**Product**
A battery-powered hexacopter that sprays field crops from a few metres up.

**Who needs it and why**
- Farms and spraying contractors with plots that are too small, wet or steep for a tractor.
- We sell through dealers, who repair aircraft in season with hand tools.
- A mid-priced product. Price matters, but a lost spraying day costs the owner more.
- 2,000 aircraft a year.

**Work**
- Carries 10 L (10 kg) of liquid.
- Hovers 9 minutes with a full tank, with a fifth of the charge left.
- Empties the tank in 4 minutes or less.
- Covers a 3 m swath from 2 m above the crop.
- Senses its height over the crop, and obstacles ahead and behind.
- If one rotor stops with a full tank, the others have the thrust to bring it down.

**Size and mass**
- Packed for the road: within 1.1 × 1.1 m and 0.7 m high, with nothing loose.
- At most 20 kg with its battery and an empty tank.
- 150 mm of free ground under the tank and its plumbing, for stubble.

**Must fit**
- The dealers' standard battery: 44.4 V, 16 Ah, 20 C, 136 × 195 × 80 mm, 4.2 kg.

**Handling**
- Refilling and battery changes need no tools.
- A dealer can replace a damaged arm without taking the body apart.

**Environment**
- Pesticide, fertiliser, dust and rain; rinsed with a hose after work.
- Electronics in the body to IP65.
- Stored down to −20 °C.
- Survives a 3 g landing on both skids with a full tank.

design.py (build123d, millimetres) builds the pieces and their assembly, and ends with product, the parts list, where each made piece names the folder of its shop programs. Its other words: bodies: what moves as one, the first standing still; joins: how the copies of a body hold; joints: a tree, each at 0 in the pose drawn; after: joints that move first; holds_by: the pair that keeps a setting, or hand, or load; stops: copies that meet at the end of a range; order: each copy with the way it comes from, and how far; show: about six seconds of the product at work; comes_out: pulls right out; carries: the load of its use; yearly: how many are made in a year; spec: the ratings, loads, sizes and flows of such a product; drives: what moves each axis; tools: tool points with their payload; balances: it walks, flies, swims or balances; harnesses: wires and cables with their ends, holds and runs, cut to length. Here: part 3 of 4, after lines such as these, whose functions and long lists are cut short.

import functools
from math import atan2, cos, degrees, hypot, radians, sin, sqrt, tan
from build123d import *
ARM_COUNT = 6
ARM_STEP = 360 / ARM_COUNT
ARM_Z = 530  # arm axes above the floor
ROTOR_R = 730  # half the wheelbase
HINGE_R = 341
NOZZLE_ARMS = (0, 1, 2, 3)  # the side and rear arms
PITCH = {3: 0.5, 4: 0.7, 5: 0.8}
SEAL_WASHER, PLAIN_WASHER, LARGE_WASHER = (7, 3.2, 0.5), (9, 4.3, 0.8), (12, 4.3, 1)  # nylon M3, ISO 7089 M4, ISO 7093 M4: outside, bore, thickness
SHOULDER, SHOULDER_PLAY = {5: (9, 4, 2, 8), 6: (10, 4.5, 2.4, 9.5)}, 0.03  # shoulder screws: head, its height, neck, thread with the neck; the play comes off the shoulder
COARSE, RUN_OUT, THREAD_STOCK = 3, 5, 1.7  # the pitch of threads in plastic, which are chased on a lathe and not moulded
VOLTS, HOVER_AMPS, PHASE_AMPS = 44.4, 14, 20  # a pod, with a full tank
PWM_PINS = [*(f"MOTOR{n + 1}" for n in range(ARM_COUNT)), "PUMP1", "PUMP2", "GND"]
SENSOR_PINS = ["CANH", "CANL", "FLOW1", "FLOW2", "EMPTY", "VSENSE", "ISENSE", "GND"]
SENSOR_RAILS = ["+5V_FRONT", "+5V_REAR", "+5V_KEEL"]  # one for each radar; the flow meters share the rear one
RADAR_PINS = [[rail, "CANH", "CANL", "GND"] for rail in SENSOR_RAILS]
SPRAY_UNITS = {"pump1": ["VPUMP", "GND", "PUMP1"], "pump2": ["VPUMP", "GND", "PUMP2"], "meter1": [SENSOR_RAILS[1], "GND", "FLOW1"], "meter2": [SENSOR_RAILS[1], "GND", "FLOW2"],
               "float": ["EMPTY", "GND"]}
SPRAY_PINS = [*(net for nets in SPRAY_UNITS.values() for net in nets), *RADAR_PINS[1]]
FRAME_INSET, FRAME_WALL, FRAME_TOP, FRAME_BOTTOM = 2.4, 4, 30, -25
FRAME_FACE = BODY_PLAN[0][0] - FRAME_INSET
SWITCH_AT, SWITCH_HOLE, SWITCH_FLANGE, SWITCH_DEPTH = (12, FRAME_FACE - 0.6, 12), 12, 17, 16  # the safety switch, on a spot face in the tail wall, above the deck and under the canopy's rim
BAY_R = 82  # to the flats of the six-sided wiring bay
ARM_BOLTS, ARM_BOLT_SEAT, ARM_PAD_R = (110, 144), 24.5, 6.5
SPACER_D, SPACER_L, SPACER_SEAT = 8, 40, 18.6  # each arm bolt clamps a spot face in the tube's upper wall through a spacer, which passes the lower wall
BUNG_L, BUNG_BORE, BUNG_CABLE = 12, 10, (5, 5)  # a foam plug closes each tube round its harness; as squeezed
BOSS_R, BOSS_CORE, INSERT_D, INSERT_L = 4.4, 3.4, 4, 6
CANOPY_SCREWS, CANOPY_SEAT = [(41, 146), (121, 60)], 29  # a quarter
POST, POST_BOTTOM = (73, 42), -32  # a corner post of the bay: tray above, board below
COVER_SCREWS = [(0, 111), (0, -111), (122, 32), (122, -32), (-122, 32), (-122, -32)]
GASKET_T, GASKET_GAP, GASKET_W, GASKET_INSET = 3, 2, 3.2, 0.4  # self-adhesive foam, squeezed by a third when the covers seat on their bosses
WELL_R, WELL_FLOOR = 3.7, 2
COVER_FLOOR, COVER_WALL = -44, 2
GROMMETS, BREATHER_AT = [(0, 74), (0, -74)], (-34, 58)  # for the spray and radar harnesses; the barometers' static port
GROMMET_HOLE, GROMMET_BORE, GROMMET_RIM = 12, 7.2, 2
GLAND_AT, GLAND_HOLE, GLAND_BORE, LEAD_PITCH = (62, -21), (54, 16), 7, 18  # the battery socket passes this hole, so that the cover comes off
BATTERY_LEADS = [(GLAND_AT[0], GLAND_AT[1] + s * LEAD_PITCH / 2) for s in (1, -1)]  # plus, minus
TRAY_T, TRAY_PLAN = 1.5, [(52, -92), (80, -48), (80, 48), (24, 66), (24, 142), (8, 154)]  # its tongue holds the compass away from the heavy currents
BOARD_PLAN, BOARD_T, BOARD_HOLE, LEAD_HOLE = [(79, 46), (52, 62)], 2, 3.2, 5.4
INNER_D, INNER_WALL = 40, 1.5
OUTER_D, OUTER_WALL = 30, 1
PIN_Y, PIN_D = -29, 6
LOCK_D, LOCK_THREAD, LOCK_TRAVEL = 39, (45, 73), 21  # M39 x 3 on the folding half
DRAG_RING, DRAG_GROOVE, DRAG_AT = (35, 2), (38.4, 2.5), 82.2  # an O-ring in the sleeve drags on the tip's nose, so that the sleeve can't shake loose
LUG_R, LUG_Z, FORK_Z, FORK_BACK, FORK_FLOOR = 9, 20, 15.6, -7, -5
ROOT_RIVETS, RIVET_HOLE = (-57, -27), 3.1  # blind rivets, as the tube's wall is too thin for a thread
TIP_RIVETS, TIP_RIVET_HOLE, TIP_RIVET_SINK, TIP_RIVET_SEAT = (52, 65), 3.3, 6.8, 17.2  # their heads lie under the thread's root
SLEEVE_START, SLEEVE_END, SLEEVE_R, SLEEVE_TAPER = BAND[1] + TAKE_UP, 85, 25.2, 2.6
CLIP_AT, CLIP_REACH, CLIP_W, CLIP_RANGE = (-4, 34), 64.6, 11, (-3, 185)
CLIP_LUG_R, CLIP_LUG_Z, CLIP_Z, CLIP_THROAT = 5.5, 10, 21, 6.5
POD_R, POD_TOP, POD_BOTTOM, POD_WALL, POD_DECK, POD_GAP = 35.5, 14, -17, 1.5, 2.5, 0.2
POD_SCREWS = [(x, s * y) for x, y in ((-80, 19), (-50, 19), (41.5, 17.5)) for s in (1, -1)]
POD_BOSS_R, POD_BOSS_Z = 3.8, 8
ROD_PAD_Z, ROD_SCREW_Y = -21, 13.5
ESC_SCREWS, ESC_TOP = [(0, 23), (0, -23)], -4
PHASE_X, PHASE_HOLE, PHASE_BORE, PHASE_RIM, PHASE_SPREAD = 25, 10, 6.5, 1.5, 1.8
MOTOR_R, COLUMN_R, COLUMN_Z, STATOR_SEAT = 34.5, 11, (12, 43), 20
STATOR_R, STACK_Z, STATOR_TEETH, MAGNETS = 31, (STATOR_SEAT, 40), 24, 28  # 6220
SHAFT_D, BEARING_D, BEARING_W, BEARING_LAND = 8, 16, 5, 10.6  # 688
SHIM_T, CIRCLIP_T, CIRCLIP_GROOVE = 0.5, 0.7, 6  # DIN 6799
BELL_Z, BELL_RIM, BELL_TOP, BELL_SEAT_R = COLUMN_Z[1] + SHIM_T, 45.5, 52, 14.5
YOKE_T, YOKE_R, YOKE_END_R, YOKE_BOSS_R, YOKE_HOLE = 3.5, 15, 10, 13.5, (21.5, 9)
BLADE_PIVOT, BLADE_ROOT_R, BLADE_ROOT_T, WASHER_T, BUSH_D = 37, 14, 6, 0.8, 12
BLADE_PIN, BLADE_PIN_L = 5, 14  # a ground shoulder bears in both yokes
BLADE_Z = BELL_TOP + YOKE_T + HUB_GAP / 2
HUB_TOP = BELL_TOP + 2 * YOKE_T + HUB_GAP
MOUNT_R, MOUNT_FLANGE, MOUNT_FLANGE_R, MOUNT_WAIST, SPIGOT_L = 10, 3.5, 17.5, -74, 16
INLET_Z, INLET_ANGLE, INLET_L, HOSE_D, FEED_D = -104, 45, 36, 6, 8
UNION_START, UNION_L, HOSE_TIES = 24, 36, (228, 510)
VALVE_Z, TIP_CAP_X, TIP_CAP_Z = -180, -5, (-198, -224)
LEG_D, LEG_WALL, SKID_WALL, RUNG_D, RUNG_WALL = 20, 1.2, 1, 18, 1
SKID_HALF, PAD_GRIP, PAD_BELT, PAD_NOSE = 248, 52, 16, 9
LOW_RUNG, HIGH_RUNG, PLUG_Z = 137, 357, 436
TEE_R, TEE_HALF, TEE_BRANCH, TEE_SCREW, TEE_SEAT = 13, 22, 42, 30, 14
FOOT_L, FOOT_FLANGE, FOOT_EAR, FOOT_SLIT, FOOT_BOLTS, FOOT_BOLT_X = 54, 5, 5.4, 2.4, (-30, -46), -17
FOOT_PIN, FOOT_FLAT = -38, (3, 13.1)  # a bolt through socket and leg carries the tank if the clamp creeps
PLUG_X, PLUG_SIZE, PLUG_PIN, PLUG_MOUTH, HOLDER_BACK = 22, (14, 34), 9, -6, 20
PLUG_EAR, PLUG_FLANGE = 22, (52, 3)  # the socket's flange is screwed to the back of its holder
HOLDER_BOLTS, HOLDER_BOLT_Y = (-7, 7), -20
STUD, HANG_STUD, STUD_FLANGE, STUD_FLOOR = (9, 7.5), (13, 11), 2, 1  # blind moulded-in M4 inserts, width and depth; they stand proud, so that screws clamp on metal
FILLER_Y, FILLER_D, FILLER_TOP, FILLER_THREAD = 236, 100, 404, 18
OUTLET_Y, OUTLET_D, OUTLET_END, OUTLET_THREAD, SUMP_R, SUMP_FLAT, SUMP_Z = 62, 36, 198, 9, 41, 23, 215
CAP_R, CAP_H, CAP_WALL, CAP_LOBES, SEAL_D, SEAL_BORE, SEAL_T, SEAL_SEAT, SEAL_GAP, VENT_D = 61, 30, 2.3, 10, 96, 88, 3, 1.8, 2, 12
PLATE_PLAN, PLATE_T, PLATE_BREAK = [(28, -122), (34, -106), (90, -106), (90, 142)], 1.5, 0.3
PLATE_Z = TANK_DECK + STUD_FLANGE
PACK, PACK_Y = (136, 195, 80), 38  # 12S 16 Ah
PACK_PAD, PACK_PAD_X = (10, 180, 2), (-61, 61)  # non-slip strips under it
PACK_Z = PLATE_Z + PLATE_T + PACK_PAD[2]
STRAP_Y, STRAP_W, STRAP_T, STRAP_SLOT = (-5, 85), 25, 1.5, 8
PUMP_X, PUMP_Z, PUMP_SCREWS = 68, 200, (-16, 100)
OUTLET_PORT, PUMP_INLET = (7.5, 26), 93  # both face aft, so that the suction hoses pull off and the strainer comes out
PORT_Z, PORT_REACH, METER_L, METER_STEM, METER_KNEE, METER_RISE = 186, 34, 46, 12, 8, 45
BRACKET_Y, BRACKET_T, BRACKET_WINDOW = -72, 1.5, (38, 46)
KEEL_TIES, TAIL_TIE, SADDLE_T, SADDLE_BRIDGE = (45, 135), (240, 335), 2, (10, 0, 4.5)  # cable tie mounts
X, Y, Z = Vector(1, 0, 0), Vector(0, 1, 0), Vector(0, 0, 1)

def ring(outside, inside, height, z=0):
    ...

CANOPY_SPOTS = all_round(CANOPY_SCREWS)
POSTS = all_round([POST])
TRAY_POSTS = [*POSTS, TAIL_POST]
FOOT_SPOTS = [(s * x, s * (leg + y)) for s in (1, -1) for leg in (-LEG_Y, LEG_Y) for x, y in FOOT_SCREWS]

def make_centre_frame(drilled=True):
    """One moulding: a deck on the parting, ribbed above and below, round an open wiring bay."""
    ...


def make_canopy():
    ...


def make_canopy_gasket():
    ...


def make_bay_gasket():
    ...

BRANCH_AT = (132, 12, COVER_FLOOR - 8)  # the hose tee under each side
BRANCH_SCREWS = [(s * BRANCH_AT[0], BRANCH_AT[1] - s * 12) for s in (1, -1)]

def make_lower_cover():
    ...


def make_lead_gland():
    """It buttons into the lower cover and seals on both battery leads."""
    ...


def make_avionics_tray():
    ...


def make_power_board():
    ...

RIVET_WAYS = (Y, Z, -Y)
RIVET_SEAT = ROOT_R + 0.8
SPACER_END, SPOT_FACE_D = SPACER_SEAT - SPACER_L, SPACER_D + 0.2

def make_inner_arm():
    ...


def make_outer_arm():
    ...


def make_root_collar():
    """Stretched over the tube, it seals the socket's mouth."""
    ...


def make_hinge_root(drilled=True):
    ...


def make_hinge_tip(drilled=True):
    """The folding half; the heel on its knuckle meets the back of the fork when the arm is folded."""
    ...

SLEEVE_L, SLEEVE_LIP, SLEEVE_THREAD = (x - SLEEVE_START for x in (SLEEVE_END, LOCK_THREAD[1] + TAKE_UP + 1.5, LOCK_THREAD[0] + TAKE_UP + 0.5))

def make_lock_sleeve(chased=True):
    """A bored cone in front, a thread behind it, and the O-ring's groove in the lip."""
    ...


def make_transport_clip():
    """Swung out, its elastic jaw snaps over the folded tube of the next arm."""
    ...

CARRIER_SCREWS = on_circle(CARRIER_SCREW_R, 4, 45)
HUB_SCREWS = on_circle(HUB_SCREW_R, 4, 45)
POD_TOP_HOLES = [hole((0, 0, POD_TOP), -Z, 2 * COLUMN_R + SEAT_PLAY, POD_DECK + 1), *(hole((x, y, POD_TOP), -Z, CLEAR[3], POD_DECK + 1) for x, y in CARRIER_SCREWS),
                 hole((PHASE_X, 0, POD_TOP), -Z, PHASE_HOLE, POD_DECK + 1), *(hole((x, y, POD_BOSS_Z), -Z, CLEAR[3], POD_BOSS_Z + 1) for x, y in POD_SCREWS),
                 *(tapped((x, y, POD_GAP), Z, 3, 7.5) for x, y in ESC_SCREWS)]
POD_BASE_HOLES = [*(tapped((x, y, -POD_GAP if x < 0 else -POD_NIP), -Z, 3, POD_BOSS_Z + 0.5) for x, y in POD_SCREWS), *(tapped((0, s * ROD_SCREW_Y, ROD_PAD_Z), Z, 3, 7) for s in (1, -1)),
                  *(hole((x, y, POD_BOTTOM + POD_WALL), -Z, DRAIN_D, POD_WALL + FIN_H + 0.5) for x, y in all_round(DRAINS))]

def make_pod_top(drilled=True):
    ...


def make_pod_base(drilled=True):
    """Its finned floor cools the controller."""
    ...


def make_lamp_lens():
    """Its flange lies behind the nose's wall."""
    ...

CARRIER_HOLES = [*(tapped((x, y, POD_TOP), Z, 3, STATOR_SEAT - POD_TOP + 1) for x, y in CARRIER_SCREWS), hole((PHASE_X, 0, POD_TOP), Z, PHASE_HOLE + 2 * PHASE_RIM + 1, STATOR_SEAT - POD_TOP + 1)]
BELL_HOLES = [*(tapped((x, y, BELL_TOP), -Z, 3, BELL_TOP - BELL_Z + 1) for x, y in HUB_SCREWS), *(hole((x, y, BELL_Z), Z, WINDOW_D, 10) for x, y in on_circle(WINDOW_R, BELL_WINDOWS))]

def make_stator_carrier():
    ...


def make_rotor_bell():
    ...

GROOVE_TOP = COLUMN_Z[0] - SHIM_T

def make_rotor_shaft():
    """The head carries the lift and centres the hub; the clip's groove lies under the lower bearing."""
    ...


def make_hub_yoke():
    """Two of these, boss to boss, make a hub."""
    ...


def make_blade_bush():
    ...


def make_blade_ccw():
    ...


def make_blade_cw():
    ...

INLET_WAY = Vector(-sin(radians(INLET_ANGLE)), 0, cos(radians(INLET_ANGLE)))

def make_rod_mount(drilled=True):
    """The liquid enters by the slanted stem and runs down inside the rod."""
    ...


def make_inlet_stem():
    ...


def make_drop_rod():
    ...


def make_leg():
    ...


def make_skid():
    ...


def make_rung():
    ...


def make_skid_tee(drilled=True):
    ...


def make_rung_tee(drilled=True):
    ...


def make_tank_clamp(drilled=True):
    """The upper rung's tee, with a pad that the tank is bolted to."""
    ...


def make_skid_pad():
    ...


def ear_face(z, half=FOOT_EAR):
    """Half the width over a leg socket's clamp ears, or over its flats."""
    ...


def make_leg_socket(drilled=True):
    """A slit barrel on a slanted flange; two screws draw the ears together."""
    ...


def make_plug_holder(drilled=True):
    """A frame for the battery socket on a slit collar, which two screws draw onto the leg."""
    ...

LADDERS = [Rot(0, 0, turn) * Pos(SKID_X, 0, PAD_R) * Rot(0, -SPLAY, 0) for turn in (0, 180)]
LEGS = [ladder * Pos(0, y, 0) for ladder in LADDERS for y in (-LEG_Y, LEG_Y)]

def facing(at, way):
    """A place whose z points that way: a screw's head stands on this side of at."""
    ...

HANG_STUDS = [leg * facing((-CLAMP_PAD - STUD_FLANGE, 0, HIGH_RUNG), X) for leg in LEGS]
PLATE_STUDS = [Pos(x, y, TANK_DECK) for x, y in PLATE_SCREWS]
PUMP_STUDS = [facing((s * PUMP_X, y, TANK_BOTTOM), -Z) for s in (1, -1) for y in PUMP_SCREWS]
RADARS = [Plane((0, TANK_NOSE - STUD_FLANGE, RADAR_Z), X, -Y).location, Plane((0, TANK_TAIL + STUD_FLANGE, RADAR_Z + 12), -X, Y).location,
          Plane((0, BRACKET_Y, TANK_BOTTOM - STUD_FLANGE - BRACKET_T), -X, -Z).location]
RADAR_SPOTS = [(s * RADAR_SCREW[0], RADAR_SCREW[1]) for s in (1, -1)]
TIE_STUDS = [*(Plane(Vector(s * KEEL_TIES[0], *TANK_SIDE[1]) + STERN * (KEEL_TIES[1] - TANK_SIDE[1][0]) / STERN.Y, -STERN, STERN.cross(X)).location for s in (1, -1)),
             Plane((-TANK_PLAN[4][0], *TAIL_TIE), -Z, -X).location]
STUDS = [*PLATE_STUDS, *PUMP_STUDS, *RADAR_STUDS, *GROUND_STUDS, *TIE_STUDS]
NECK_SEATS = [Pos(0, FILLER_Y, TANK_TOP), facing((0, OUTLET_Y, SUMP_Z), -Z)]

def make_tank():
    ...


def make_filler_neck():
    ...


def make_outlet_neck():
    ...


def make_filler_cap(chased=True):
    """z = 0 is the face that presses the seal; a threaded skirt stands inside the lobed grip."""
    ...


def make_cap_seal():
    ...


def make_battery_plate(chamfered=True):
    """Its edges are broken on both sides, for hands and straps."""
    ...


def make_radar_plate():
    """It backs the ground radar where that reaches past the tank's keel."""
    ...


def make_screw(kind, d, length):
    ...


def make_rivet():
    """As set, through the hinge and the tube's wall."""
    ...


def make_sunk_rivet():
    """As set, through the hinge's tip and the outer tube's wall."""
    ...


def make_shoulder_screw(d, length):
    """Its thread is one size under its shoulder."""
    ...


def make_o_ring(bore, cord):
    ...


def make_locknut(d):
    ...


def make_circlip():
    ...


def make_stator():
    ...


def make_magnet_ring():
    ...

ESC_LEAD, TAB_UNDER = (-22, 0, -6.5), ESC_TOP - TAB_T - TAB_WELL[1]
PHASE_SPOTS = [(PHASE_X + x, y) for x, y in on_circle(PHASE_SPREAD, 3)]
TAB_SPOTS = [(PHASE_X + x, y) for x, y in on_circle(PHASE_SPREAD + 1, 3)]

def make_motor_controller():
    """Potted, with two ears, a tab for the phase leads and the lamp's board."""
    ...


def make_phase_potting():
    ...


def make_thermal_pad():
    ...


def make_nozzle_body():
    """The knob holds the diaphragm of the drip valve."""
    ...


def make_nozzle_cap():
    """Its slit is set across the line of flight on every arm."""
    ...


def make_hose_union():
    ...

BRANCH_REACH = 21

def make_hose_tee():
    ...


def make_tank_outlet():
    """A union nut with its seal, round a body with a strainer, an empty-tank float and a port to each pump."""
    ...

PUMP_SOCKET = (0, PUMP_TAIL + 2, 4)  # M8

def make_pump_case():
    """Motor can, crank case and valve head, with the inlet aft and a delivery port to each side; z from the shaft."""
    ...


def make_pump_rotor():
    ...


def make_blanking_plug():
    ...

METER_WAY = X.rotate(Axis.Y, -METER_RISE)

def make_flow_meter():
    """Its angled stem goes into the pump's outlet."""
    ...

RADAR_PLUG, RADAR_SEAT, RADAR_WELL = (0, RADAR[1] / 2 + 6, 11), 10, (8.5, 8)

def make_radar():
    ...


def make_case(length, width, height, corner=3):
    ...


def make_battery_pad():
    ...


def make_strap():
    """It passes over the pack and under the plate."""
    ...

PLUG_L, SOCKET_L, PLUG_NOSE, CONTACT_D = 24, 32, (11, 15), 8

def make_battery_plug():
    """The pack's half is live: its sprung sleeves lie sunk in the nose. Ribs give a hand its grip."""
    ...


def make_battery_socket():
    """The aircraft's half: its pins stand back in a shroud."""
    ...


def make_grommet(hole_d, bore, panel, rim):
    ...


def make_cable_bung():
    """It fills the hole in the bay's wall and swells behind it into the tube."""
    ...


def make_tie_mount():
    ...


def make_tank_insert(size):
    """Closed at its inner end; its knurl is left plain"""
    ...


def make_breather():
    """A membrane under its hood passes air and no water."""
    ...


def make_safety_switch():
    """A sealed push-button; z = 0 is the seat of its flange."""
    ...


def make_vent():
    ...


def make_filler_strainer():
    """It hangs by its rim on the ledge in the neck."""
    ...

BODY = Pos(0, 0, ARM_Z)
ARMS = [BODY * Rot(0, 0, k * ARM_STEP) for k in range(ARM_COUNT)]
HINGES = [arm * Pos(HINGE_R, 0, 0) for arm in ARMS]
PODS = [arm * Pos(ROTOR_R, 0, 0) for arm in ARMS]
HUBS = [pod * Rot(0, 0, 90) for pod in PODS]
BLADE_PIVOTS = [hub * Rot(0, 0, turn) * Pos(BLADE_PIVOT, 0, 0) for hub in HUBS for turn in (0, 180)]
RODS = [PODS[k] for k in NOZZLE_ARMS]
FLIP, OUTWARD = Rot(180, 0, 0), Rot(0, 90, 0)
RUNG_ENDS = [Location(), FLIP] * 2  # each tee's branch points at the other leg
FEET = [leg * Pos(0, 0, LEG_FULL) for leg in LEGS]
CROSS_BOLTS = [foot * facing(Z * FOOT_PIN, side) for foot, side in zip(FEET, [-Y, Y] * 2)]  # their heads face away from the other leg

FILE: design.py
HOLDER = LEGS[0] * Pos(0, 0, PLUG_Z)
PLUG = HOLDER * Pos(PLUG_X, PLUG_MOUTH, 0)
BOARD_Z = POST_BOTTOM - BOARD_T
TRAY = BODY * Pos(0, 0, FRAME_TOP + TRAY_T)
CONTROLLER, REGULATOR, RECEIVER, AERIAL = (48, 72, 20), (54, 32, 14), (22, 40, 11), (44, 44, 14, 21.9)
REGULATOR_AT, RECEIVER_AT, AERIAL_AT = (-14, -70), (48, -58), (0, 120)
CAP = Pos(0, FILLER_Y, FILLER_TOP + SEAL_GAP)
PUMPS = [Pos(s * PUMP_X, 0, PUMP_Z) for s in (1, -1)]
METERS = [Pos(s * (PUMP_X + PORT_REACH), OUTLET_Y, PORT_Z) * Rot(0, 0, 90 - 90 * s) for s in (1, -1)]
BRANCHES = [BODY * Pos(s * BRANCH_AT[0], *BRANCH_AT[1:]) * Rot(0, 0, 90 - 90 * s) for s in (1, -1)]
TIE_MOUNTS = [stud * Pos(0, 0, STUD_FLANGE) for stud in TIE_STUDS]
BEARING_Z = (COLUMN_Z[0], COLUMN_Z[1] - BEARING_W)

if __name__ == "__main__":
    inner_arm, outer_arm, root_collar, hinge_root, hinge_tip = make_inner_arm(), make_outer_arm(), make_root_collar(), make_hinge_root(), make_hinge_tip()
    lock_sleeve, transport_clip, pod_top, pod_base, lamp_lens = make_lock_sleeve(), make_transport_clip(), make_pod_top(), make_pod_base(), make_lamp_lens()
    carrier, bell, shaft, yoke, bush = make_stator_carrier(), make_rotor_bell(), make_rotor_shaft(), make_hub_yoke(), make_blade_bush()
    blade_ccw, blade_cw, rod_mount, drop_rod = make_blade_ccw(), make_blade_cw(), make_rod_mount(), make_drop_rod()
    leg, skid, rung, skid_tee, rung_tee = make_leg(), make_skid(), make_rung(), make_skid_tee(), make_rung_tee()
    tank_clamp, skid_pad, leg_socket = make_tank_clamp(), make_skid_pad(), make_leg_socket()
    stator, magnet_ring, motor_controller, circlip = make_stator(), make_magnet_ring(), make_motor_controller(), make_circlip()
    nozzle_body, nozzle_cap, hose_union, hose_tee, flow_meter = make_nozzle_body(), make_nozzle_cap(), make_hose_union(), make_hose_tee(), make_flow_meter()
    pump_case, pump_rotor, radar, strap, grommet, tank_insert = make_pump_case(), make_pump_rotor(), make_radar(), make_strap(), make_grommet(GROMMET_HOLE, GROMMET_BORE, COVER_WALL, GROMMET_RIM), make_tank_insert(STUD)
    inner_ring, outer_ring = ring(BEARING_LAND, SHAFT_D, BEARING_W), ring(BEARING_D, BEARING_LAND + 0.1, BEARING_W)
    shim, washer, insert = ring(10, SHAFT_D + 0.1, SHIM_T), ring(2 * YOKE_END_R, BUSH_D + 0.2, WASHER_T), ring(INSERT_D, 3, INSERT_L, -INSERT_L)
    seal_washer, plain_washer, large_washer, spacer = ring(*SEAL_WASHER), ring(*PLAIN_WASHER), ring(*LARGE_WASHER), ring(SPACER_D, 4.3, SPACER_L)
    pivot_bolt, blade_bolt, sunk_rivet, drag_ring = make_shoulder_screw(PIN_D, 2 * LUG_Z), make_shoulder_screw(BLADE_PIN, BLADE_PIN_L), make_sunk_rivet(), make_o_ring(*DRAG_RING)
    phase_grommet, phase_potting, hanger_insert = make_grommet(PHASE_HOLE, PHASE_BORE, POD_DECK, PHASE_RIM), make_phase_potting(), make_tank_insert(HANG_STUD)
    rivet, bung, thermal_pad, battery_pad, inlet_stem, blanking_plug = make_rivet(), make_cable_bung(), make_thermal_pad(), make_battery_pad(), make_inlet_stem(), make_blanking_plug()
    tie_mount, screw, locknut = make_tie_mount(), functools.cache(make_screw), functools.cache(make_locknut)
    assembly = Compound(children=[
        BODY * make_centre_frame(),  # Centre frame-1
        BODY * make_canopy(),  # Canopy-1
        BODY * Pos(0, 0, FRAME_TOP) * make_canopy_gasket(),  # Canopy gasket-1
        BODY * make_lower_cover(),  # Lower cover-1
        BODY * Pos(0, 0, FRAME_BOTTOM - GASKET_T) * make_bay_gasket(),  # Bay gasket-1
        BODY * Pos(0, 0, BOARD_Z) * make_power_board(),  # Power board-1
        BODY * Pos(0, 0, FRAME_TOP) * make_avionics_tray(),  # Avionics tray-1
        TRAY * make_case(*CONTROLLER),  # Flight controller-1
        TRAY * Pos(REGULATOR_AT) * make_case(*REGULATOR),  # Regulator-1
        TRAY * Pos(RECEIVER_AT) * make_case(*RECEIVER),  # Receiver-1
        TRAY * Pos(AERIAL_AT) * make_case(*AERIAL),  # Satellite aerial-1
        *[BODY * Pos(x, y, CANOPY_SEAT) * insert for x, y in CANOPY_SPOTS],  # Canopy insert
        *[BODY * Pos(x, y, CANOPY_SEAT + WELL_FLOOR) * seal_washer for x, y in CANOPY_SPOTS],  # Canopy washer
        *[BODY * Pos(x, y, CANOPY_SEAT + WELL_FLOOR + SEAL_WASHER[2]) * screw("ISO4762", 3, 8) for x, y in CANOPY_SPOTS],  # Canopy screw
        *[TRAY * Pos(spot) * screw("TAPPING", 2.9, 9.5) for spot in TRAY_POSTS],  # Tray screw
        *[BODY * Pos(x, y, BOARD_Z) * FLIP * screw("TAPPING", 2.9, 9.5) for x, y in POSTS],  # Board screw
        *[BODY * Pos(x, y, FRAME_BOTTOM - WELL_FLOOR) * FLIP * screw("TAPPING", 2.9, 13) for x, y in COVER_SCREWS],  # Cover screw
        *[BODY * Pos(x, y, COVER_FLOOR) * grommet for x, y in GROMMETS],  # Grommet
        BODY * Pos(*GLAND_AT, COVER_FLOOR) * make_lead_gland(),  # Lead gland-1
        BODY * Pos(*BREATHER_AT, COVER_FLOOR) * make_breather(),  # Breather-1
        BODY * facing(SWITCH_AT, Y) * make_safety_switch(),  # Safety switch-1
        *[arm * inner_arm for arm in ARMS],  # Inner arm
        *[arm * Pos(FRAME_FACE, 0, 0) * OUTWARD * root_collar for arm in ARMS],  # Root collar
        *[arm * Pos(r, 0, ARM_BOLT_SEAT) * large_washer for arm in ARMS for r in ARM_BOLTS],  # Arm washer
        *[arm * Pos(r, 0, ARM_BOLT_SEAT + LARGE_WASHER[2]) * screw("ISO4762", 4, 55) for arm in ARMS for r in ARM_BOLTS],  # Arm bolt
        *[arm * Pos(r, 0, SPACER_END) * spacer for arm in ARMS for r in ARM_BOLTS],  # Arm spacer
        *[arm * Pos(r, 0, SPACER_END) * FLIP * locknut(4) for arm in ARMS for r in ARM_BOLTS],  # Arm nut
        *[arm * Pos(BAY_R, 0, 0) * bung for arm in ARMS],  # Cable bung
        *[hinge * hinge_root for hinge in HINGES],  # Hinge root
        *[hinge * facing(X * x + way * RIVET_SEAT, way) * rivet for hinge in HINGES for way in RIVET_WAYS for x in ROOT_RIVETS],  # Hinge rivet
        *[hinge * hinge_tip for hinge in HINGES],  # Hinge tip
        *[hinge * facing(X * x + way * TIP_RIVET_SEAT, way) * sunk_rivet for hinge in HINGES for way in (Y, -Y) for x in TIP_RIVETS],  # Tip rivet
        *[hinge * Pos(0, PIN_Y, LUG_Z) * pivot_bolt for hinge in HINGES],  # Pivot bolt
        *[hinge * Pos(0, PIN_Y, -LUG_Z) * FLIP * locknut(PIN_D - 1) for hinge in HINGES],  # Pivot nut
        *[hinge * Pos(SLEEVE_START, 0, 0) * OUTWARD * lock_sleeve for hinge in HINGES],  # Lock sleeve
        *[hinge * Pos(DRAG_AT, 0, 0) * OUTWARD * drag_ring for hinge in HINGES],  # Drag ring
        *[hinge * Pos(CLIP_AT) * transport_clip for hinge in HINGES],  # Transport clip
        *[hinge * Pos(*CLIP_AT, CLIP_Z) * screw("ISO4762", 4, 50) for hinge in HINGES],  # Clip bolt
        *[hinge * Pos(*CLIP_AT, -CLIP_Z) * FLIP * locknut(4) for hinge in HINGES],  # Clip nut
        *[arm * outer_arm for arm in ARMS],  # Outer arm
        *[pod * pod_top for pod in PODS],  # Pod top
        *[pod * pod_base for pod in PODS],  # Pod base
        *[pod * Pos(x, y, POD_BOSS_Z) * screw("ISO4762", 3, 14) for pod in PODS for x, y in POD_SCREWS],  # Pod screw
        *[pod * lamp_lens for pod in PODS],  # Lamp lens
        *[pod * motor_controller for pod in PODS],  # Motor controller
        *[pod * Pos(PHASE_X, 0, POD_TOP - POD_DECK) * phase_grommet for pod in PODS],  # Phase grommet
        *[pod * Pos(PHASE_X, 0, TAB_UNDER) * phase_potting for pod in PODS],  # Phase potting
        *[pod * Pos(0, 0, POD_BOTTOM + POD_WALL) * thermal_pad for pod in PODS],  # Thermal pad
        *[pod * Pos(x, y, POD_GAP - 2) * FLIP * screw("ISO4762", 3, 8) for pod in PODS for x, y in ESC_SCREWS],  # Controller screw
        *[pod * carrier for pod in PODS],  # Stator carrier
        *[pod * Pos(x, y, POD_TOP - POD_DECK) * FLIP * screw("ISO4762", 3, 8) for pod in PODS for x, y in CARRIER_SCREWS],  # Carrier screw
        *[pod * stator for pod in PODS],  # Stator
        *[pod * Pos(0, 0, z) * outer_ring for pod in PODS for z in BEARING_Z],  # Bearing outer ring
        *[pod * Pos(0, 0, z) * inner_ring for pod in PODS for z in BEARING_Z],  # Bearing inner ring
        *[pod * magnet_ring for pod in PODS],  # Magnet ring
        *[pod * bell for pod in PODS],  # Rotor bell
        *[pod * shaft for pod in PODS],  # Rotor shaft
        *[pod * Pos(0, 0, z) * shim for pod in PODS for z in (GROOVE_TOP, COLUMN_Z[1])],  # Shim
        *[pod * Pos(0, 0, GROOVE_TOP - CIRCLIP_T) * circlip for pod in PODS],  # Circlip
        *[hub * place * yoke for hub in HUBS for place in (Pos(0, 0, BELL_TOP), Pos(0, 0, HUB_TOP) * FLIP)],  # Hub yoke
        *[hub * Pos(x, y, HUB_TOP) * screw("ISO4762", 3, 20) for hub in HUBS for x, y in HUB_SCREWS],  # Hub screw
        *[pivot * Pos(0, 0, BLADE_Z) * blade_ccw for k, pivot in enumerate(BLADE_PIVOTS) if k // 2 % 2 == 0],  # Blade CCW
        *[pivot * Pos(0, 0, BLADE_Z) * blade_cw for k, pivot in enumerate(BLADE_PIVOTS) if k // 2 % 2],  # Blade CW
        *[pivot * Pos(0, 0, BELL_TOP + YOKE_T) * bush for pivot in BLADE_PIVOTS],  # Blade bush
        *[pivot * Pos(0, 0, z) * washer for pivot in BLADE_PIVOTS for z in (BELL_TOP + YOKE_T, BLADE_Z + BLADE_ROOT_T / 2)],  # Blade washer
        *[pivot * Pos(0, 0, HUB_TOP) * blade_bolt for pivot in BLADE_PIVOTS],  # Blade bolt
        *[pivot * Pos(0, 0, BELL_TOP) * FLIP * plain_washer for pivot in BLADE_PIVOTS],  # Blade nut washer
        *[pivot * Pos(0, 0, BELL_TOP - PLAIN_WASHER[2]) * FLIP * locknut(4) for pivot in BLADE_PIVOTS],  # Blade nut
        *[rod * rod_mount for rod in RODS],  # Rod mount
        *[rod * Pos(0, s * ROD_SCREW_Y, ROD_PAD_Z - MOUNT_FLANGE) * FLIP * screw("ISO4762", 3, 8) for rod in RODS for s in (1, -1)],  # Rod screw
        *[rod * drop_rod for rod in RODS],  # Drop rod

        *[rod * facing(Z * INLET_Z, INLET_WAY) * inlet_stem for rod in RODS],  # Inlet stem
        *[rod * nozzle_body for rod in RODS],  # Nozzle body
        *[PODS[k] * Pos(TIP_CAP_X, 0, 0) * Rot(0, 0, -k * ARM_STEP) * nozzle_cap for k in NOZZLE_ARMS],  # Nozzle cap
        *[rod * facing(Z * INLET_Z + INLET_WAY * UNION_START, INLET_WAY) * hose_union for rod in RODS],  # Hose union
        *[foot * leg_socket for foot in FEET],  # Leg socket
        *[BODY * Pos(x, y, FRAME_BOTTOM) * FLIP * insert for x, y in FOOT_SPOTS],  # Socket insert
        *[BODY * Pos(x, y, FRAME_BOTTOM - FOOT_FLANGE) * FLIP * screw("ISO4762", 3, 12) for x, y in FOOT_SPOTS],  # Socket screw
        *[foot * facing((FOOT_BOLT_X, -ear_face(z), z), -Y) * screw("ISO4762", 3, 16) for foot in FEET for z in FOOT_BOLTS],  # Pinch screw
        *[foot * facing((FOOT_BOLT_X, ear_face(z), z), Y) * locknut(3) for foot in FEET for z in FOOT_BOLTS],  # Pinch nut
        *[place * leg for place in LEGS],  # Leg
        *[place * Pos(0, 0, ear_face(FOOT_PIN, FOOT_FLAT[1])) * screw("ISO7380", 3, 35) for place in CROSS_BOLTS],  # Leg screw
        *[place * FLIP * Pos(0, 0, ear_face(FOOT_PIN, FOOT_FLAT[1])) * locknut(3) for place in CROSS_BOLTS],  # Leg nut
        *[ladder * skid for ladder in LADDERS],  # Skid
        *[ladder * Pos(0, 0, z) * rung for ladder in LADDERS for z in (LOW_RUNG, HIGH_RUNG)],  # Rung
        *[place * skid_tee for place in LEGS],  # Skid tee
        *[place * Pos(0, 0, LOW_RUNG) * end * rung_tee for place, end in zip(LEGS, RUNG_ENDS)],  # Rung tee
        *[place * Pos(0, 0, HIGH_RUNG) * end * tank_clamp for place, end in zip(LEGS, RUNG_ENDS)],  # Tank clamp
        *[place * Pos(TEE_SEAT, 0, z) * OUTWARD * screw("ISO7380", 3, 35) for place in LEGS for z in (0, TEE_SCREW, LOW_RUNG)],  # Tee screw
        *[place * facing((-TEE_SEAT, 0, z), -X) * locknut(3) for place in LEGS for z in (0, TEE_SCREW, LOW_RUNG)],  # Tee nut
        *[ladder * facing(Y * s * SKID_HALF, Y * s) * skid_pad for ladder in LADDERS for s in (-1, 1)],  # Skid pad
        Location() * make_tank(),  # Tank-1
        NECK_SEATS[0] * make_filler_neck(),  # Filler neck-1
        NECK_SEATS[1] * make_outlet_neck(),  # Outlet neck-1
        *[stud * tank_insert for stud in STUDS],  # Tank insert
        *[stud * hanger_insert for stud in HANG_STUDS],  # Hanger insert
        *[place * Pos(TEE_SEAT, 0, HIGH_RUNG) * OUTWARD * plain_washer for place in LEGS],  # Tank washer
        *[place * Pos(TEE_SEAT + PLAIN_WASHER[2], 0, HIGH_RUNG) * OUTWARD * screw("ISO7380", 4, 45) for place in LEGS],  # Tank bolt
        CAP * make_filler_cap(),  # Filler cap-1
        CAP * Pos(0, 0, -SEAL_T) * make_cap_seal(),  # Cap seal-1
        CAP * make_vent(),  # Vent-1
        NECK_SEATS[0] * make_filler_strainer(),  # Filler strainer-1
        Pos(0, OUTLET_Y, 0) * make_tank_outlet(),  # Tank outlet-1
        Pos(0, 0, PLATE_Z) * make_battery_plate(),  # Battery plate-1
        *[stud * Pos(0, 0, STUD_FLANGE + PLATE_T) * screw("ISO7380", 4, 8) for stud in PLATE_STUDS],  # Plate screw
        *[Pos(x, PACK_Y, PLATE_Z + PLATE_T) * battery_pad for x in PACK_PAD_X],  # Battery pad
        Pos(0, PACK_Y, PACK_Z) * make_case(*PACK, 8),  # Battery-1
        *[Pos(0, y, PLATE_Z) * strap for y in STRAP_Y],  # Strap
        HOLDER * make_plug_holder(),  # Plug holder-1
        *[HOLDER * facing((-FOOT_EAR, HOLDER_BOLT_Y, z), -X) * screw("ISO4762", 3, 16) for z in HOLDER_BOLTS],  # Holder screw
        *[HOLDER * facing((FOOT_EAR, HOLDER_BOLT_Y, z), X) * locknut(3) for z in HOLDER_BOLTS],  # Holder nut
        PLUG * make_battery_socket(),  # Battery socket-1
        *[HOLDER * facing((PLUG_X, HOLDER_BACK + PLUG_FLANGE[1], s * PLUG_EAR), Y) * screw("TAPPING", 2.9, 13) for s in (1, -1)],  # Battery socket screw
        PLUG * make_battery_plug(),  # Battery plug-1
        *[pump * pump_case for pump in PUMPS],  # Pump
        *[pump * pump_rotor for pump in PUMPS],  # Pump rotor
        *[stud * Pos(0, 0, STUD_FLANGE + 4.5) * screw("ISO7380", 4, 12) for stud in PUMP_STUDS],  # Pump screw
        *[meter * flow_meter for meter in METERS],  # Flow meter
        *[meter * facing(X * -2 * PORT_REACH, -X) * blanking_plug for meter in METERS],  # Blanking plug
        *[branch * hose_tee for branch in BRANCHES],  # Hose tee
        *[BODY * Pos(x, y, COVER_FLOOR - 3) * FLIP * screw("TAPPING", 2.9, 9.5) for x, y in BRANCH_SCREWS],  # Hose tee screw
        *[place * radar for place in RADARS],  # Radar
        RADARS[2] * Pos(0, 0, -BRACKET_T) * make_radar_plate(),  # Radar plate-1
        *[place * Pos(x, y, RADAR_SEAT) * screw("ISO4762", 4, 16) for place in RADARS for x, y in RADAR_SPOTS],  # Radar screw
        *[place * tie_mount for place in TIE_MOUNTS],  # Tie mount
        *[place * Pos(0, 0, SADDLE_T) * screw("ISO7380", 4, 8) for place in TIE_MOUNTS],  # Tie mount screw
    ])


def spot(place, point):
    return (place * Pos(point)).position


def way(place, direction):
    return spot(place, direction) - place.position


# ---- Wiring and hoses
# Rails
#   VPACK  44.4 V from the battery through the anti-spark plug, which is the hard stop; the pack's BMS guards it; 84 A in hover with a full tank, 270 A for seconds; AWG6
#   VBAT   VPACK behind the shunts R6 to R9; 14 A to each pod, AWG12
#   VPUMP  VBAT behind F1, 5 A; 1 A to each pump
#   VREG   VBAT behind F2, 2 A; 0.3 A to the regulator
#   +5V    from the regulator; 1 A to the flight controller, the radio and the satellite aerial, and to nothing outside the canopy
#   VAUX   VBAT behind F3, 1 A; it feeds the converters U2 to U4
#   +5V_FRONT, +5V_REAR, +5V_KEEL  0.3 A each, from converters that limit at 0.6 A: a short outside costs that sensor only
# Loads and inputs
#   battery       VSENSE, 53 mV a volt, and ISENSE, 10 mV an amp, for the charge count and the low-battery return: Sensors
#   rotor motors  motor controller in each pod: Phases n; its supply and throttle: Arm n; a kill command drops all six throttles
#   pumps         their own controllers, on PUMP1 and PUMP2: Spray
#   flow meters and the empty-tank float  inputs FLOW1, FLOW2 and EMPTY: Spray
#   radars        CAN bus: Radars (front and ground), Spray (rear)
#   satellite aerial and receiver  serial ports of the flight controller: their own leads
#   safety switch  safety port of the flight controller: Safety lead; all six throttles are blocked at power-up and after each landing, and freed 15 s after a press; it is ignored in flight
COLOURS = {"VPACK": "red", "VBAT": "red", "VPUMP": "red", "VREG": "red", "+5V": "red", **dict.fromkeys(SENSOR_RAILS, "red"), "GND": "black", "CANH": "yellow", "CANL": "green"}
ORIGIN = Location()
BAY_OPEN = f"@pod {ARM_COUNT}"  # the last step before the tray hides the board


def end(copy, by, place, at, out, row=None, **more):
    return {"on": copy, "by": by, "at": spot(place, at), "out": way(place, out), **({"row": way(place, row)} if row else {}), **more}


def on_board(ref, **more):
    return {"board": "Power board-1", "ref": ref, **more}


def hold(place, at, along, **how):
    return {"at": spot(place, at), "along": way(place, along), **how}


def in_cover(at, copy):
    return hold(BODY, (*at, COVER_FLOOR + COVER_WALL / 2), -Z, by=copy, after="@belly")


def on_mount(k, d):
    return hold(TIE_MOUNTS[k], Vector(SADDLE_BRIDGE) + Z * d / 2, Y, tie=f"Tie mount-{k + 1}")


def run(place, *route, **more):
    """Ends and holds by name, each with the free length and the points that lead to the next."""
    return {"via": [spot(place, item) if isinstance(item, (tuple, Vector)) else item for item in route], **more}


def wire(net, a, b, gauge, amps=0.05):
    return [net, a, b, f"AWG{gauge} silicone {COLOURS.get(net, 'white')}", amps]


def cable(nets, d, unit, first_pin, amps, size=0.14):
    cores = [[net, str(first_pin + k), str(k + 1), COLOURS.get(net, "white"), amps if COLOURS.get(net) in ("red", "black") else 0.02] for k, net in enumerate(nets)]
    return {"kind": f"{len(nets)}x{size} PUR flex cable" + ", twisted pairs" * ("CANH" in nets), "d": d, "from": "board", "to": unit, "cores": cores}


def harness(name, after, ends, runs, holds=None, **contents):
    return {"name": name, "after": after, "ends": ends, "holds": holds or {}, "runs": runs, **contents}


def hose(name, after, d, a, b, route, holds=None):
    return harness(name, after, {"a": a, "b": b}, [route], holds, cables=[{"kind": "clear PU hose", "d": d, "from": "a", "to": "b"}])


def arm_harness(n):
    """The supply pair is twisted under the braid; the slack for the fold lies in waves in the inner tube."""
    arm = ARMS[n - 1]
    waves = [(178 + 32 * k, 0, 12.5 * (-1) ** k) for k in range(5)]
    return harness(f"Arm {n}", f"@pod {n}", {"power": on_board(f"J{n + 1}", keyed="label"), "throttle": on_board(f"J{n + 7}", keyed="label"),
                                            "pod": end(f"Motor controller-{n}", "lead", PODS[n - 1], ESC_LEAD, -X, Y)},
                   [run(arm, "split", 62, (34, 0, 11), "power"), run(arm, "split", 50, (52, 7, 0), "throttle"),
                    run(arm, "split", 700, (BAY_R + BUNG_L / 2, *BUNG_CABLE), *((r, 10.5, 2) for r in ARM_BOLTS), *waves, (HINGE_R + 15, 0, 0), (ROTOR_R - 60, 0, -3), "pod", cover="braid")],
                   {"split": hold(arm, (70, *BUNG_CABLE), X)},
                   wires=[wire("GND", "power.1", "pod.2", 12, HOVER_AMPS), wire("VBAT", "power.2", "pod.3", 12, HOVER_AMPS), wire(f"MOTOR{n}", "throttle.1", "pod.1", 26), wire("GND", "throttle.2", "pod.4", 26)])


def phase_leads(n):
    pod, coil_z = PODS[n - 1], STACK_Z[0] - 2.5
    pins = lambda spots, z: {phase: spot(pod, (x, y, z)) for phase, (x, y) in zip("UVW", spots)}
    return harness(f"Phases {n}", f"Motor controller-{n}", {"coil": end(f"Stator-{n}", "lead", pod, (PHASE_X, 0, coil_z), -Z, pins=pins(PHASE_SPOTS, coil_z)),
                                                            "tab": end(f"Motor controller-{n}", "solder", pod, (PHASE_X, 0, ESC_TOP), Z, pins=pins(TAB_SPOTS, ESC_TOP))},
                   [run(pod, "coil", 21, "tab")], wires=[[f"{phase}{n}", f"coil.{phase}", f"tab.{phase}", "AWG12 PTFE black", PHASE_AMPS] for phase in "UVW"])


def battery_lead(k, net, ref, pin_z, *points):
    return harness(f"Battery {net}", "@ladder 1", {"board": on_board(ref, out=-Z, after="Power board-1"), "socket": end("Battery socket-1", "solder", PLUG, (0, SOCKET_L, pin_z), Y)},
                   [run(ORIGIN, "board", 10, "grommet", *points, "socket")], {"grommet": in_cover(BATTERY_LEADS[k], "Lead gland-1")}, wires=[wire(net, "board.1", "socket.1", 6, ARM_COUNT * HOVER_AMPS)])


def avionics_lead(name, source, at, out, nets, amps, *points, gauge=28):
    port = end("Flight controller-1", f"JST GH {len(nets)}", TRAY, at, out, Z.cross(out))
    return harness(name, BAY_OPEN if "board" in source else "@avionics", {"a": source, "b": port}, [run(TRAY, "a", *points, "b")],
                   wires=[wire(net, f"a.{k}", f"b.{k}", gauge, amps if net in ("+5V", "GND") else 0.02) for k, net in enumerate(nets, 1)])


def radar_plug(k):
    return end(f"Radar-{k + 1}", "M5 4", RADARS[k], RADAR_PLUG, Y, Z, exit=-X)


def receiver_aerial(k, at, out, tip):
    """A whip on thin coax, clear of the metal tray."""
    return harness(f"Receiver aerial {k}", "@avionics", {"a": end("Receiver-1", "lead", TRAY * Pos(RECEIVER_AT), at, out), "b": {"by": "open", "at": spot(TRAY, tip), "out": -out}},
                   [run(TRAY, "a", 60, "b")], cables=[{"kind": "coax", "d": 1.13, "from": "a", "to": "b"}])


def suction_hose(s, side):
    place, (x, y) = Pos(0, OUTLET_Y, PORT_Z), OUTLET_PORT
    return hose(f"Suction hose {s}", f"Pump screw-{2 * s}", FEED_D, end("Tank outlet-1", "fitting", place, side * x + Y * y, Y),
                end(f"Pump-{s}", "fitting", place, side * PUMP_X + Y * (PUMP_INLET - OUTLET_Y), Y), run(place, "a", 108, side * (PUMP_X + x) / 2 + Y * 65, "b"))


def feed_hose(s, side, leg):
    x = side.X
    return hose(f"Feed hose {s}", f"Tank bolt-{2 * s}", FEED_D, end(f"Flow meter-{s}", "fitting", METERS[s - 1], X * METER_KNEE + METER_WAY * METER_L, METER_WAY),
                end(f"Hose tee-{s}", "fitting", BRANCHES[s - 1], -Z * (BRANCH_REACH + 2), -Z),
                run(ORIGIN, "a", 195, (176 * x, 80, 266), (178 * x, 92, 322), "tie", 160, (142 * x, 86, 410), (108 * x, 60, 425), (122 * x, 20, 432), "b"),
                {"tie": hold(LEGS[leg], (0, x * (LEG_D + FEED_D) / 2, HIGH_RUNG + 32), Z, tie=f"Leg-{leg + 1}")})


def nozzle_hose(r, k):
    arm, s, sideways = ARMS[k], 1 + k // 2, k % 3 == 0
    port, x = X if sideways else -X, 1 if s == 1 else -1
    lead_in = [86] if sideways else [230, *(spot(arm.inverse() * BODY, (px * x, py, BRANCH_AT[2])) for px, py in ((86, 24), (74, 60), (78, 135)))]
    return hose(f"Nozzle hose {r}", f"@rod {r}", HOSE_D, end(f"Hose tee-{s}", "fitting", BRANCHES[s - 1], port * BRANCH_REACH, port),
                end(f"Hose union-{r}", "fitting", PODS[k], Z * INLET_Z + INLET_WAY * (UNION_START + UNION_L), INLET_WAY),
                run(arm, "a", *lead_in, "inner", 300, (HINGE_R - 40, 0, -33), (HINGE_R + 80, 0, -35), "outer", 192, (600, 0, -30), (655, 0, -37), "b"),
                {"inner": hold(arm, (HOSE_TIES[0], 0, -(INNER_D + HOSE_D) / 2), X, tie=f"Inner arm-{k + 1}"),
                 "outer": hold(arm, (HOSE_TIES[1], 0, -(OUTER_D + HOSE_D) / 2), X, tie=f"Outer arm-{k + 1}")})


def spray_harness():
    """Every unit on the tank has a sealed, moulded-on plug, so that it, or the whole tank, comes off with the body shut."""
    first = {unit: 1 + sum(map(len, list(SPRAY_UNITS.values())[:k])) for k, unit in enumerate(SPRAY_UNITS)}
    ends = {"board": on_board("J14", fitted_in_place=True), "float": end("Tank outlet-1", "M5 2", ORIGIN, (0, OUTLET_Y + 5, PORT_Z - 13.5), Y, X), "radar": radar_plug(1)}
    for s, side in ((1, Y), (2, -Y)):
        ends[f"pump{s}"] = end(f"Pump-{s}", "M8 3", PUMPS[s - 1], PUMP_SOCKET, Y, X)
        ends[f"meter{s}"] = end(f"Flow meter-{s}", "M5 3", METERS[s - 1], X * METER_KNEE + METER_WAY * 17 + side * 11, side, METER_WAY)
    holds = {"grommet": in_cover(GROMMETS[0], "Grommet-1"), "right": on_mount(0, 4), "left": on_mount(1, 4.4), "tail": on_mount(2, 3.2),
             "high": hold(LEGS[2], (-13.6, 0, 430), -Z, tie="Leg-3"), "low": hold(LEGS[2], (-13.6, 0, 270), -Z, tie="Leg-3"),
             "fork": hold(ORIGIN, (-140, 128, 232), X)}
    routes = [("board", 80, (0, 60, ARM_Z + 2), "grommet"),
              ("grommet", 170, (-20, 72, 458), (-85, 68, 452), "high", 172, (-146, 90, 347), "low", 105, (-178, 105, 232), "fork", 100, "left", 92, "right"),
              ("fork", 60, (-122, 116, 208), "meter2"), ("fork", 95, (-85, 134, 208), "pump2"), ("left", 105, (-12, 132, 205), (0, 112, 176), "float"), ("right", 58, (70, 132, 214), "pump1"),
              ("right", 105, (112, 122, 208), "meter1"), ("fork", 200, (-112, 160, 228), (-88, 205, 270), "tail", 140, (-68, 290, 345), (-50, 309, 365), "radar")]
    return harness("Spray", "Tank bolt-4", ends, [run(ORIGIN, *route, **({"cover": "braid"} if k else {})) for k, route in enumerate(routes)], holds,
                   wires=[wire(net, f"board.{first[unit] + k}", f"{unit}.{k + 1}", *((22, 1) if "pump" in unit and k < 2 else (26, 0.02))) for unit, nets in SPRAY_UNITS.items() for k, net in enumerate(nets)],
                   cables=[cable(RADAR_PINS[1], 3.6, "radar", len(SPRAY_PINS) - 3, 0.3)])


def radar_harness():
    holds = {"grommet": in_cover(GROMMETS[1], "Grommet-2"), "high": hold(LEGS[3], (-13.2, 0, 430), -Z, tie="Leg-4"), "low": hold(LEGS[3], (-13.2, 0, 270), -Z, tie="Leg-4")}
    routes = [("board", 90, (0, -56, ARM_Z + 5), "grommet", 170, (-20, -72, 458), (-85, -68, 454), "high", 172, (-146, -90, 347), "low"),
              ("low", 300, (-165, -100, 238), (-80, -160, 275), (-56, -163, 330), "front"), ("low", 220, (-165, -55, 232), (-80, -28, 210), "ground")]
    return harness("Radars", "Tank bolt-4", {"board": on_board("J15", fitted_in_place=True), "front": radar_plug(0), "ground": radar_plug(2)}, [run(ORIGIN, *route) for route in routes], holds,
                   cables=[cable(RADAR_PINS[k], 3.6, unit, pin, 0.3) for k, unit, pin in ((0, "front", 1), (2, "ground", 5))])


FC_SIDE, FC_REAR, FC_PORT = CONTROLLER[0] / 2, CONTROLLER[1] / 2, 9
HARNESSES = [
    *(make(n + 1) for make in (arm_harness, phase_leads) for n in range(ARM_COUNT)),
    battery_lead(0, "VPACK", "J1", PLUG_PIN, 140, (82, -11, 459), (125, -10, 452), (150, -18, 444)), battery_lead(1, "GND", "J19", -PLUG_PIN, 150, (82, -29, 455), (125, -22, 436), (152, -18, 427)),
    harness("Pack lead", "Battery plug-1", {"pack": end("Battery-1", "lead", ORIGIN, (45, PACK_Y - PACK[1] / 2, 415), -Y, Z, pitch=8),
                                            "plug": end("Battery plug-1", "solder", PLUG, (0, -PLUG_L, 0), -Y, Z, pitch=2 * PLUG_PIN)},
            [run(ORIGIN, "pack", 180, (70, -108, 418), (135, -128, 428), "plug", cover="braid")],
            wires=[wire(net, f"pack.{k}", f"plug.{k}", 6, ARM_COUNT * HOVER_AMPS) for k, net in enumerate(("GND", "VPACK"), 1)]),
    spray_harness(), radar_harness(),
    harness("Regulator supply", BAY_OPEN, {"a": on_board("J16"), "b": end("Regulator-1", "lead", TRAY, (REGULATOR_AT[0] - REGULATOR[0] / 2, REGULATOR_AT[1], 7), -X, Y)},
            [run(TRAY, "a", 120, (-52, -30, 0), (-58, -56, 10), "b", cover="braid")], wires=[wire(net, f"a.{k}", f"b.{k}", 20, 0.3) for k, net in enumerate(("GND", "VREG"), 1)]),
    avionics_lead("Outputs", on_board("J17"), (FC_SIDE, 20, FC_PORT), X, PWM_PINS, 0.05, 125, (60, 8, -25), (50, 20, 0)),
    avionics_lead("Sensors", on_board("J18"), (-FC_SIDE, 17, FC_PORT), -X, SENSOR_PINS, 0.02, 125, (-60, 5, -25), (-50, 17, 0)),
    avionics_lead("Controller supply", end("Regulator-1", "lead", TRAY, (REGULATOR_AT[0] + REGULATOR[0] / 2, REGULATOR_AT[1], 7), X, Y), (12, -FC_REAR, FC_PORT), -Y, ["+5V"] * 3 + ["GND"] * 3, 0.4,
                  55, (29, -60, 8), gauge=26),
    avionics_lead("Aerial lead", end("Satellite aerial-1", "lead", TRAY, (0, AERIAL_AT[1] - AERIAL[1] / 2, 6), -Y, X), (0, FC_REAR, FC_PORT), Y, ["+5V", "TX", "RX", "PPS", "GND"], 0.15, 70, (12, 68, 6)),
    avionics_lead("Receiver lead", end("Receiver-1", "lead", TRAY, (RECEIVER_AT[0], RECEIVER_AT[1] + RECEIVER[1] / 2, 5), Y, X), (FC_SIDE, -10, FC_PORT), X, ["+5V", "SBUS", "LINK_TX", "LINK_RX", "GND", "GND"], 0.2,
                  45, (44, -15, 8)),
    avionics_lead("Safety lead", end("Safety switch-1", "lead", BODY, (SWITCH_AT[0], SWITCH_AT[1] - SWITCH_DEPTH, SWITCH_AT[2]), -Y, X), (14, FC_REAR, FC_PORT), Y, ["SAFETY", "SAFETY_LAMP", "GND"], 0.02,
                  135, (24, 133, -15), (31, 118, 0), (27, 80, 5)),  # round the edge of the tray's tongue
    receiver_aerial(1, (0, -RECEIVER[1] / 2, 5), -Y, (48, -135, 4)), receiver_aerial(2, (RECEIVER[0] / 2, -14, 5), X, (112, -78, 4)),
    suction_hose(1, X), suction_hose(2, -X), feed_hose(1, X, 1), feed_hose(2, -X, 2),
    *(nozzle_hose(r, k) for r, k in enumerate(NOZZLE_ARMS, 1)),
]


# ---- The product
def made(folder, material, finish, **more):
    return dict(folder=folder, material=material, finish=finish, **more)


def bought(name, material, finish, grams, **more):
    return dict(bought=name, material=material, finish=finish, grams=grams, **more)


def thread(male, d, start, end, pitch=None):
    return {"male": male, "d": d, "pitch": pitch or PITCH[d], "from": list(start), "to": list(end)}


def taps(holes):
    return [thread(False, h["tap"], h["at"], Vector(h["at"]) + Vector(h["along"]) * h["tap_depth"]) for h in holes if "tap" in h]


def shoulder_screw(d, length, name, grams):
    neck, tail = SHOULDER[d][2:]
    return bought(f"shoulder screw {d} x {length}, {name}, 12.9, zinc flake", "alloy steel 12.9", "zinc steel", grams, threads=[thread(True, d - 1, Z * (-length - neck), Z * (-length - tail))])


def copies(name, count, unit=1):
    """The copies of a piece in the unit-th of several like sub-assemblies."""
    return [f"{name}-{(unit - 1) * count + k}" for k in range(1, count + 1)]


def put(what, way=None, travel=30, **more):
    step = {"put": [what] if isinstance(what, str) else what, **more}
    return step if way is None else {**step, "from": list(way), "travel": travel}


def group(name, *steps):
    return {"group": name, "steps": list(steps)}


ARM_NUMBERS = range(1, ARM_COUNT + 1)
ROD_OF_ARM = {k + 1: r + 1 for r, k in enumerate(NOZZLE_ARMS)}
NEXT_ARM = {n: (n - 2) % ARM_COUNT + 1 for n in ARM_NUMBERS}  # the one that it folds toward
SPIN = {n: 1 if n % 2 else -1 for n in ARM_NUMBERS}
BLADES = {n: copies("Blade CCW" if n % 2 else "Blade CW", 2, (n + 1) // 2) for n in ARM_NUMBERS}
UNLOCKED = 360 * LOCK_TRAVEL / COARSE


def arm_steps(n):
    out, side = way(ARMS[n - 1], X), way(ARMS[n - 1], Y)
    rivets, sunk = copies("Hinge rivet", 6, n), copies("Tip rivet", 4, n)
    return [
        group(f"inner arm {n}", put(f"Inner arm-{n}"), put(f"Hinge root-{n}", out, 70), put(rivets[:2], side), put(rivets[2:4], Z), put(rivets[4:], -side), put(f"Root collar-{n}", -out, 100),
              put(f"Transport clip-{n}", side, 40), put(f"Clip bolt-{n}", Z, 60), put(f"Clip nut-{n}", -Z)),
        put(f"@inner arm {n}", out, 100), put(copies("Arm washer", 2, n), Z), put(copies("Arm bolt", 2, n), Z, 65), put(copies("Arm spacer", 2, n), -Z, 60), put(copies("Arm nut", 2, n), -Z),
        group(f"outer arm {n}", put(f"Hinge tip-{n}"), put(f"Outer arm-{n}", out, 60), put(sunk[:2], side), put(sunk[2:], -side)),
        group(f"lock {n}", put(f"Lock sleeve-{n}"), put(f"Drag ring-{n}", out, 15)),
        put(f"@outer arm {n}", out, 70), put(f"Pivot bolt-{n}", Z, 60), put(f"Pivot nut-{n}", -Z), put(f"@lock {n}", out, 350),
    ]


def pod_steps(n):
    """The shaft is pressed into the upper bearing against a tube anvil in the open column; the lower bearing follows, under a sleeve that bears on both its rings."""
    out, shims = way(ARMS[n - 1], X), copies("Shim", 2, n)
    lower, upper = ([*pair] for pair in zip(copies("Bearing outer ring", 2, n), copies("Bearing inner ring", 2, n)))
    return [
        group(f"bell {n}", put(f"Rotor bell-{n}"), put(f"Rotor shaft-{n}", Z, 50), put(f"Magnet ring-{n}", -Z, 40)),
        group(f"pod top {n}", put(f"Pod top-{n}"), put(f"Phase grommet-{n}", Z)),
        group(f"pod {n}", put(f"Stator carrier-{n}"), put(upper, Z), put(f"Stator-{n}", Z), put(shims[1], Z), put(f"@bell {n}", Z, 45), put(lower, -Z), put(shims[0], -Z), put(f"Circlip-{n}", -out, 45),
              put(f"@pod top {n}", -Z, 40), put(copies("Carrier screw", 4, n), -Z), put(f"Motor controller-{n}", -Z), put(copies("Controller screw", 2, n), -Z),
              put(f"Phase potting-{n}", in_place="poured"), put(f"Lamp lens-{n}", -Z)),
        put(f"@pod {n}", Z, 45), put(f"Thermal pad-{n}", -Z), put(f"Pod base-{n}", -Z), put(copies("Pod screw", 6, n), Z), put(f"Cable bung-{n}", path=[list(out * -20), [0, 0, 60]]),
    ]


def propeller_steps(n):
    washers, (lower, upper) = copies("Blade washer", 4, n), copies("Hub yoke", 2, n)
    return [
        group(f"propeller {n}", put(lower), put(copies("Blade bush", 2, n), Z), put(washers[::2], Z), put(BLADES[n], Z), put(washers[1::2], Z), put(upper, Z),
              put(copies("Blade bolt", 2, n), Z), put(copies("Blade nut washer", 2, n), -Z), put(copies("Blade nut", 2, n), -Z)),
        put(f"@propeller {n}", Z), put(copies("Hub screw", 4, n), Z),
    ]


def rod_steps(r):
    return [
        group(f"rod {r}", put(f"Rod mount-{r}"), put(f"Drop rod-{r}", -Z), put(f"Nozzle body-{r}", -Z), put(f"Nozzle cap-{r}", -Z),
              *(put(f"{piece}-{r}", way(RODS[r - 1], INLET_WAY), 20) for piece in ("Inlet stem", "Hose union"))),
        put(f"@rod {r}", -Z), put(copies("Rod screw", 2, r), -Z, 20),
    ]


def ladder_steps(s):
    out, aft, up = (way(LADDERS[s - 1], v) for v in (X, Y, Z))
    rungs, pads, feet = copies("Rung", 2, s), copies("Skid pad", 2, s), (2 * s - 1, 2 * s)
    return [
        *(step for f in feet for step in (put(f"Leg socket-{f}", -Z, 40), put(copies("Socket screw", 4, f), -Z, 20))),
        *(group(f"{tee.lower()}s {s}", put(bar), put(f"{tee}-{feet[0]}", -aft, far), put(f"{tee}-{feet[1]}", aft, far))
          for tee, bar, far in (("Rung tee", rungs[0], 30), ("Tank clamp", rungs[1], 30), ("Skid tee", f"Skid-{s}", 220))),
        group(f"ladder {s}", put(f"@skid tees {s}"), put(copies("Leg", 2, s), up, 40), put(f"@rung tees {s}", up, 410), put(f"@tank clamps {s}", up, 190), put(copies("Tee screw", 6, s), out),
              put(copies("Tee nut", 6, s), -out, 15), put(pads[0], -aft, 65), put(pads[1], aft, 65),
              *([put("Plug holder-1", up, 110), put(copies("Holder screw", 2), -out), put(copies("Holder nut", 2), out), put("Battery socket-1", aft, 40),
                 put(copies("Battery socket screw", 2), aft, 20)] if s == 1 else [])),
        put(f"@ladder {s}", -up, 55), put(copies("Pinch screw", 4, s), -aft, 18), put(copies("Pinch nut", 4, s), aft, 10),
        *(step for f, side in zip(feet, (-aft, aft)) for step in (put(f"Leg screw-{f}", side, 40), put(f"Leg nut-{f}", -side, 12))),
    ]


NYLON, ANODISED, PAINTED, STEEL = "#333335 plastic", "#38383a anodised", "#38383a paint", "stainless steel"
MOTOR = "frameless brushless outrunner motor 6220, 170 KV, 24N28P, 50 V, 1.6 N m rated, 4 N m peak"
PUMP = "brushless motor with diaphragm pump head and controller, 44 V 45 W, 3.5 L/min, 6 bar, M8 socket"
FASTENERS = {  # every screw that goes into a tapped hole or an insert gets medium thread locker
    "ISO4762 M3x8": ["Canopy screw", "Controller screw", "Carrier screw", "Rod screw"], "ISO4762 M3x12": ["Socket screw"], "ISO4762 M3x14": ["Pod screw"], "ISO4762 M3x16": ["Pinch screw", "Holder screw"],
    "ISO4762 M3x20": ["Hub screw"], "ISO4762 M4x16": ["Radar screw"], "ISO4762 M4x50": ["Clip bolt"], "ISO4762 M4x55": ["Arm bolt"],
    "ISO7380 M3x35": ["Tee screw", "Leg screw"], "ISO7380 M4x8": ["Plate screw", "Tie mount screw"], "ISO7380 M4x12": ["Pump screw"], "ISO7380 M4x45": ["Tank bolt"],
    "NYLON M3": ["Canopy washer"], "ISO7089 M4": ["Blade nut washer", "Tank washer"], "TAPPING 2.9x9.5": ["Tray screw", "Board screw", "Hose tee screw"], "TAPPING 2.9x13": ["Cover screw", "Battery socket screw"], "DIN6799 6": ["Circlip"],
    "ISO10511 M3": ["Pinch nut", "Tee nut", "Holder nut", "Leg nut"], "ISO10511 M4": ["Arm nut", "Clip nut", "Blade nut"], "ISO7040 M5": ["Pivot nut"], "BEARING 688": ["Bearing outer ring", "Bearing inner ring"],
}

product = {
    "name": "Six-rotor crop spraying drone, 10 L",
    "yearly": 2000,
    "balances": True,
    "pieces": {
        "Centre frame": made("centre_frame", "PA6-GF30", NYLON),
        "Canopy": made("canopy", "ASA", "#2f6ff5 plastic"),
        "Canopy gasket": made("canopy_gasket", "foam", "black rubber"),  # both gaskets are closed-cell EPDM sponge
        "Lower cover": made("lower_cover", "ASA", NYLON),
        "Bay gasket": made("bay_gasket", "foam", "black rubber"),
        "Lead gland": made("lead_gland", "rubber EPDM", "black rubber"),
        "Power board": made("power_board", "FR4", "black plastic"),
        "Avionics tray": made("avionics_tray", "aluminium 5052-H32", ANODISED),
        "Inner arm": made("inner_arm", "aluminium 6061-T6", ANODISED),
        "Outer arm": made("outer_arm", "aluminium 7075-T6", "#58585a anodised"),
        "Root collar": made("root_collar", "rubber EPDM", "black rubber"),
        "Hinge root": made("hinge_root", "PA6-GF30", NYLON),
        "Hinge tip": made("hinge_tip", "PA6-GF30", NYLON, threads=[thread(True, LOCK_D, X * LOCK_THREAD[0], X * LOCK_THREAD[1], COARSE)]),
        "Lock sleeve": made("lock_sleeve", "PA6-GF30", NYLON, threads=[thread(False, LOCK_D, Z * SLEEVE_THREAD, Z * (SLEEVE_LIP - RUN_OUT), COARSE)]),
        "Transport clip": made("transport_clip", "TPU", NYLON),  # a hard grade, 64 Shore D
        "Pod top": made("pod_top", "aluminium A380", PAINTED, threads=taps(POD_TOP_HOLES)),
        "Pod base": made("pod_base", "aluminium A380", PAINTED, threads=taps(POD_BASE_HOLES)),
        "Lamp lens": made("lamp_lens", "PC", "#55585c plastic"),
        "Stator carrier": made("stator_carrier", "aluminium 6061-T6", ANODISED, threads=taps(CARRIER_HOLES)),
        "Rotor bell": made("rotor_bell", "aluminium 7075-T6", ANODISED, threads=taps(BELL_HOLES)),
        "Rotor shaft": made("rotor_shaft", "stainless steel 420", STEEL),
        "Hub yoke": made("hub_yoke", "aluminium 7075-T6", ANODISED),
        "Blade bush": made("blade_bush", "aluminium 7075-T6", ANODISED),
        "Blade CCW": made("blade_ccw", "PA6-GF30", "#505052 plastic"),
        "Blade CW": made("blade_cw", "PA6-GF30", "#505052 plastic"),
        "Rod mount": made("rod_mount", "PA6-GF30", NYLON),
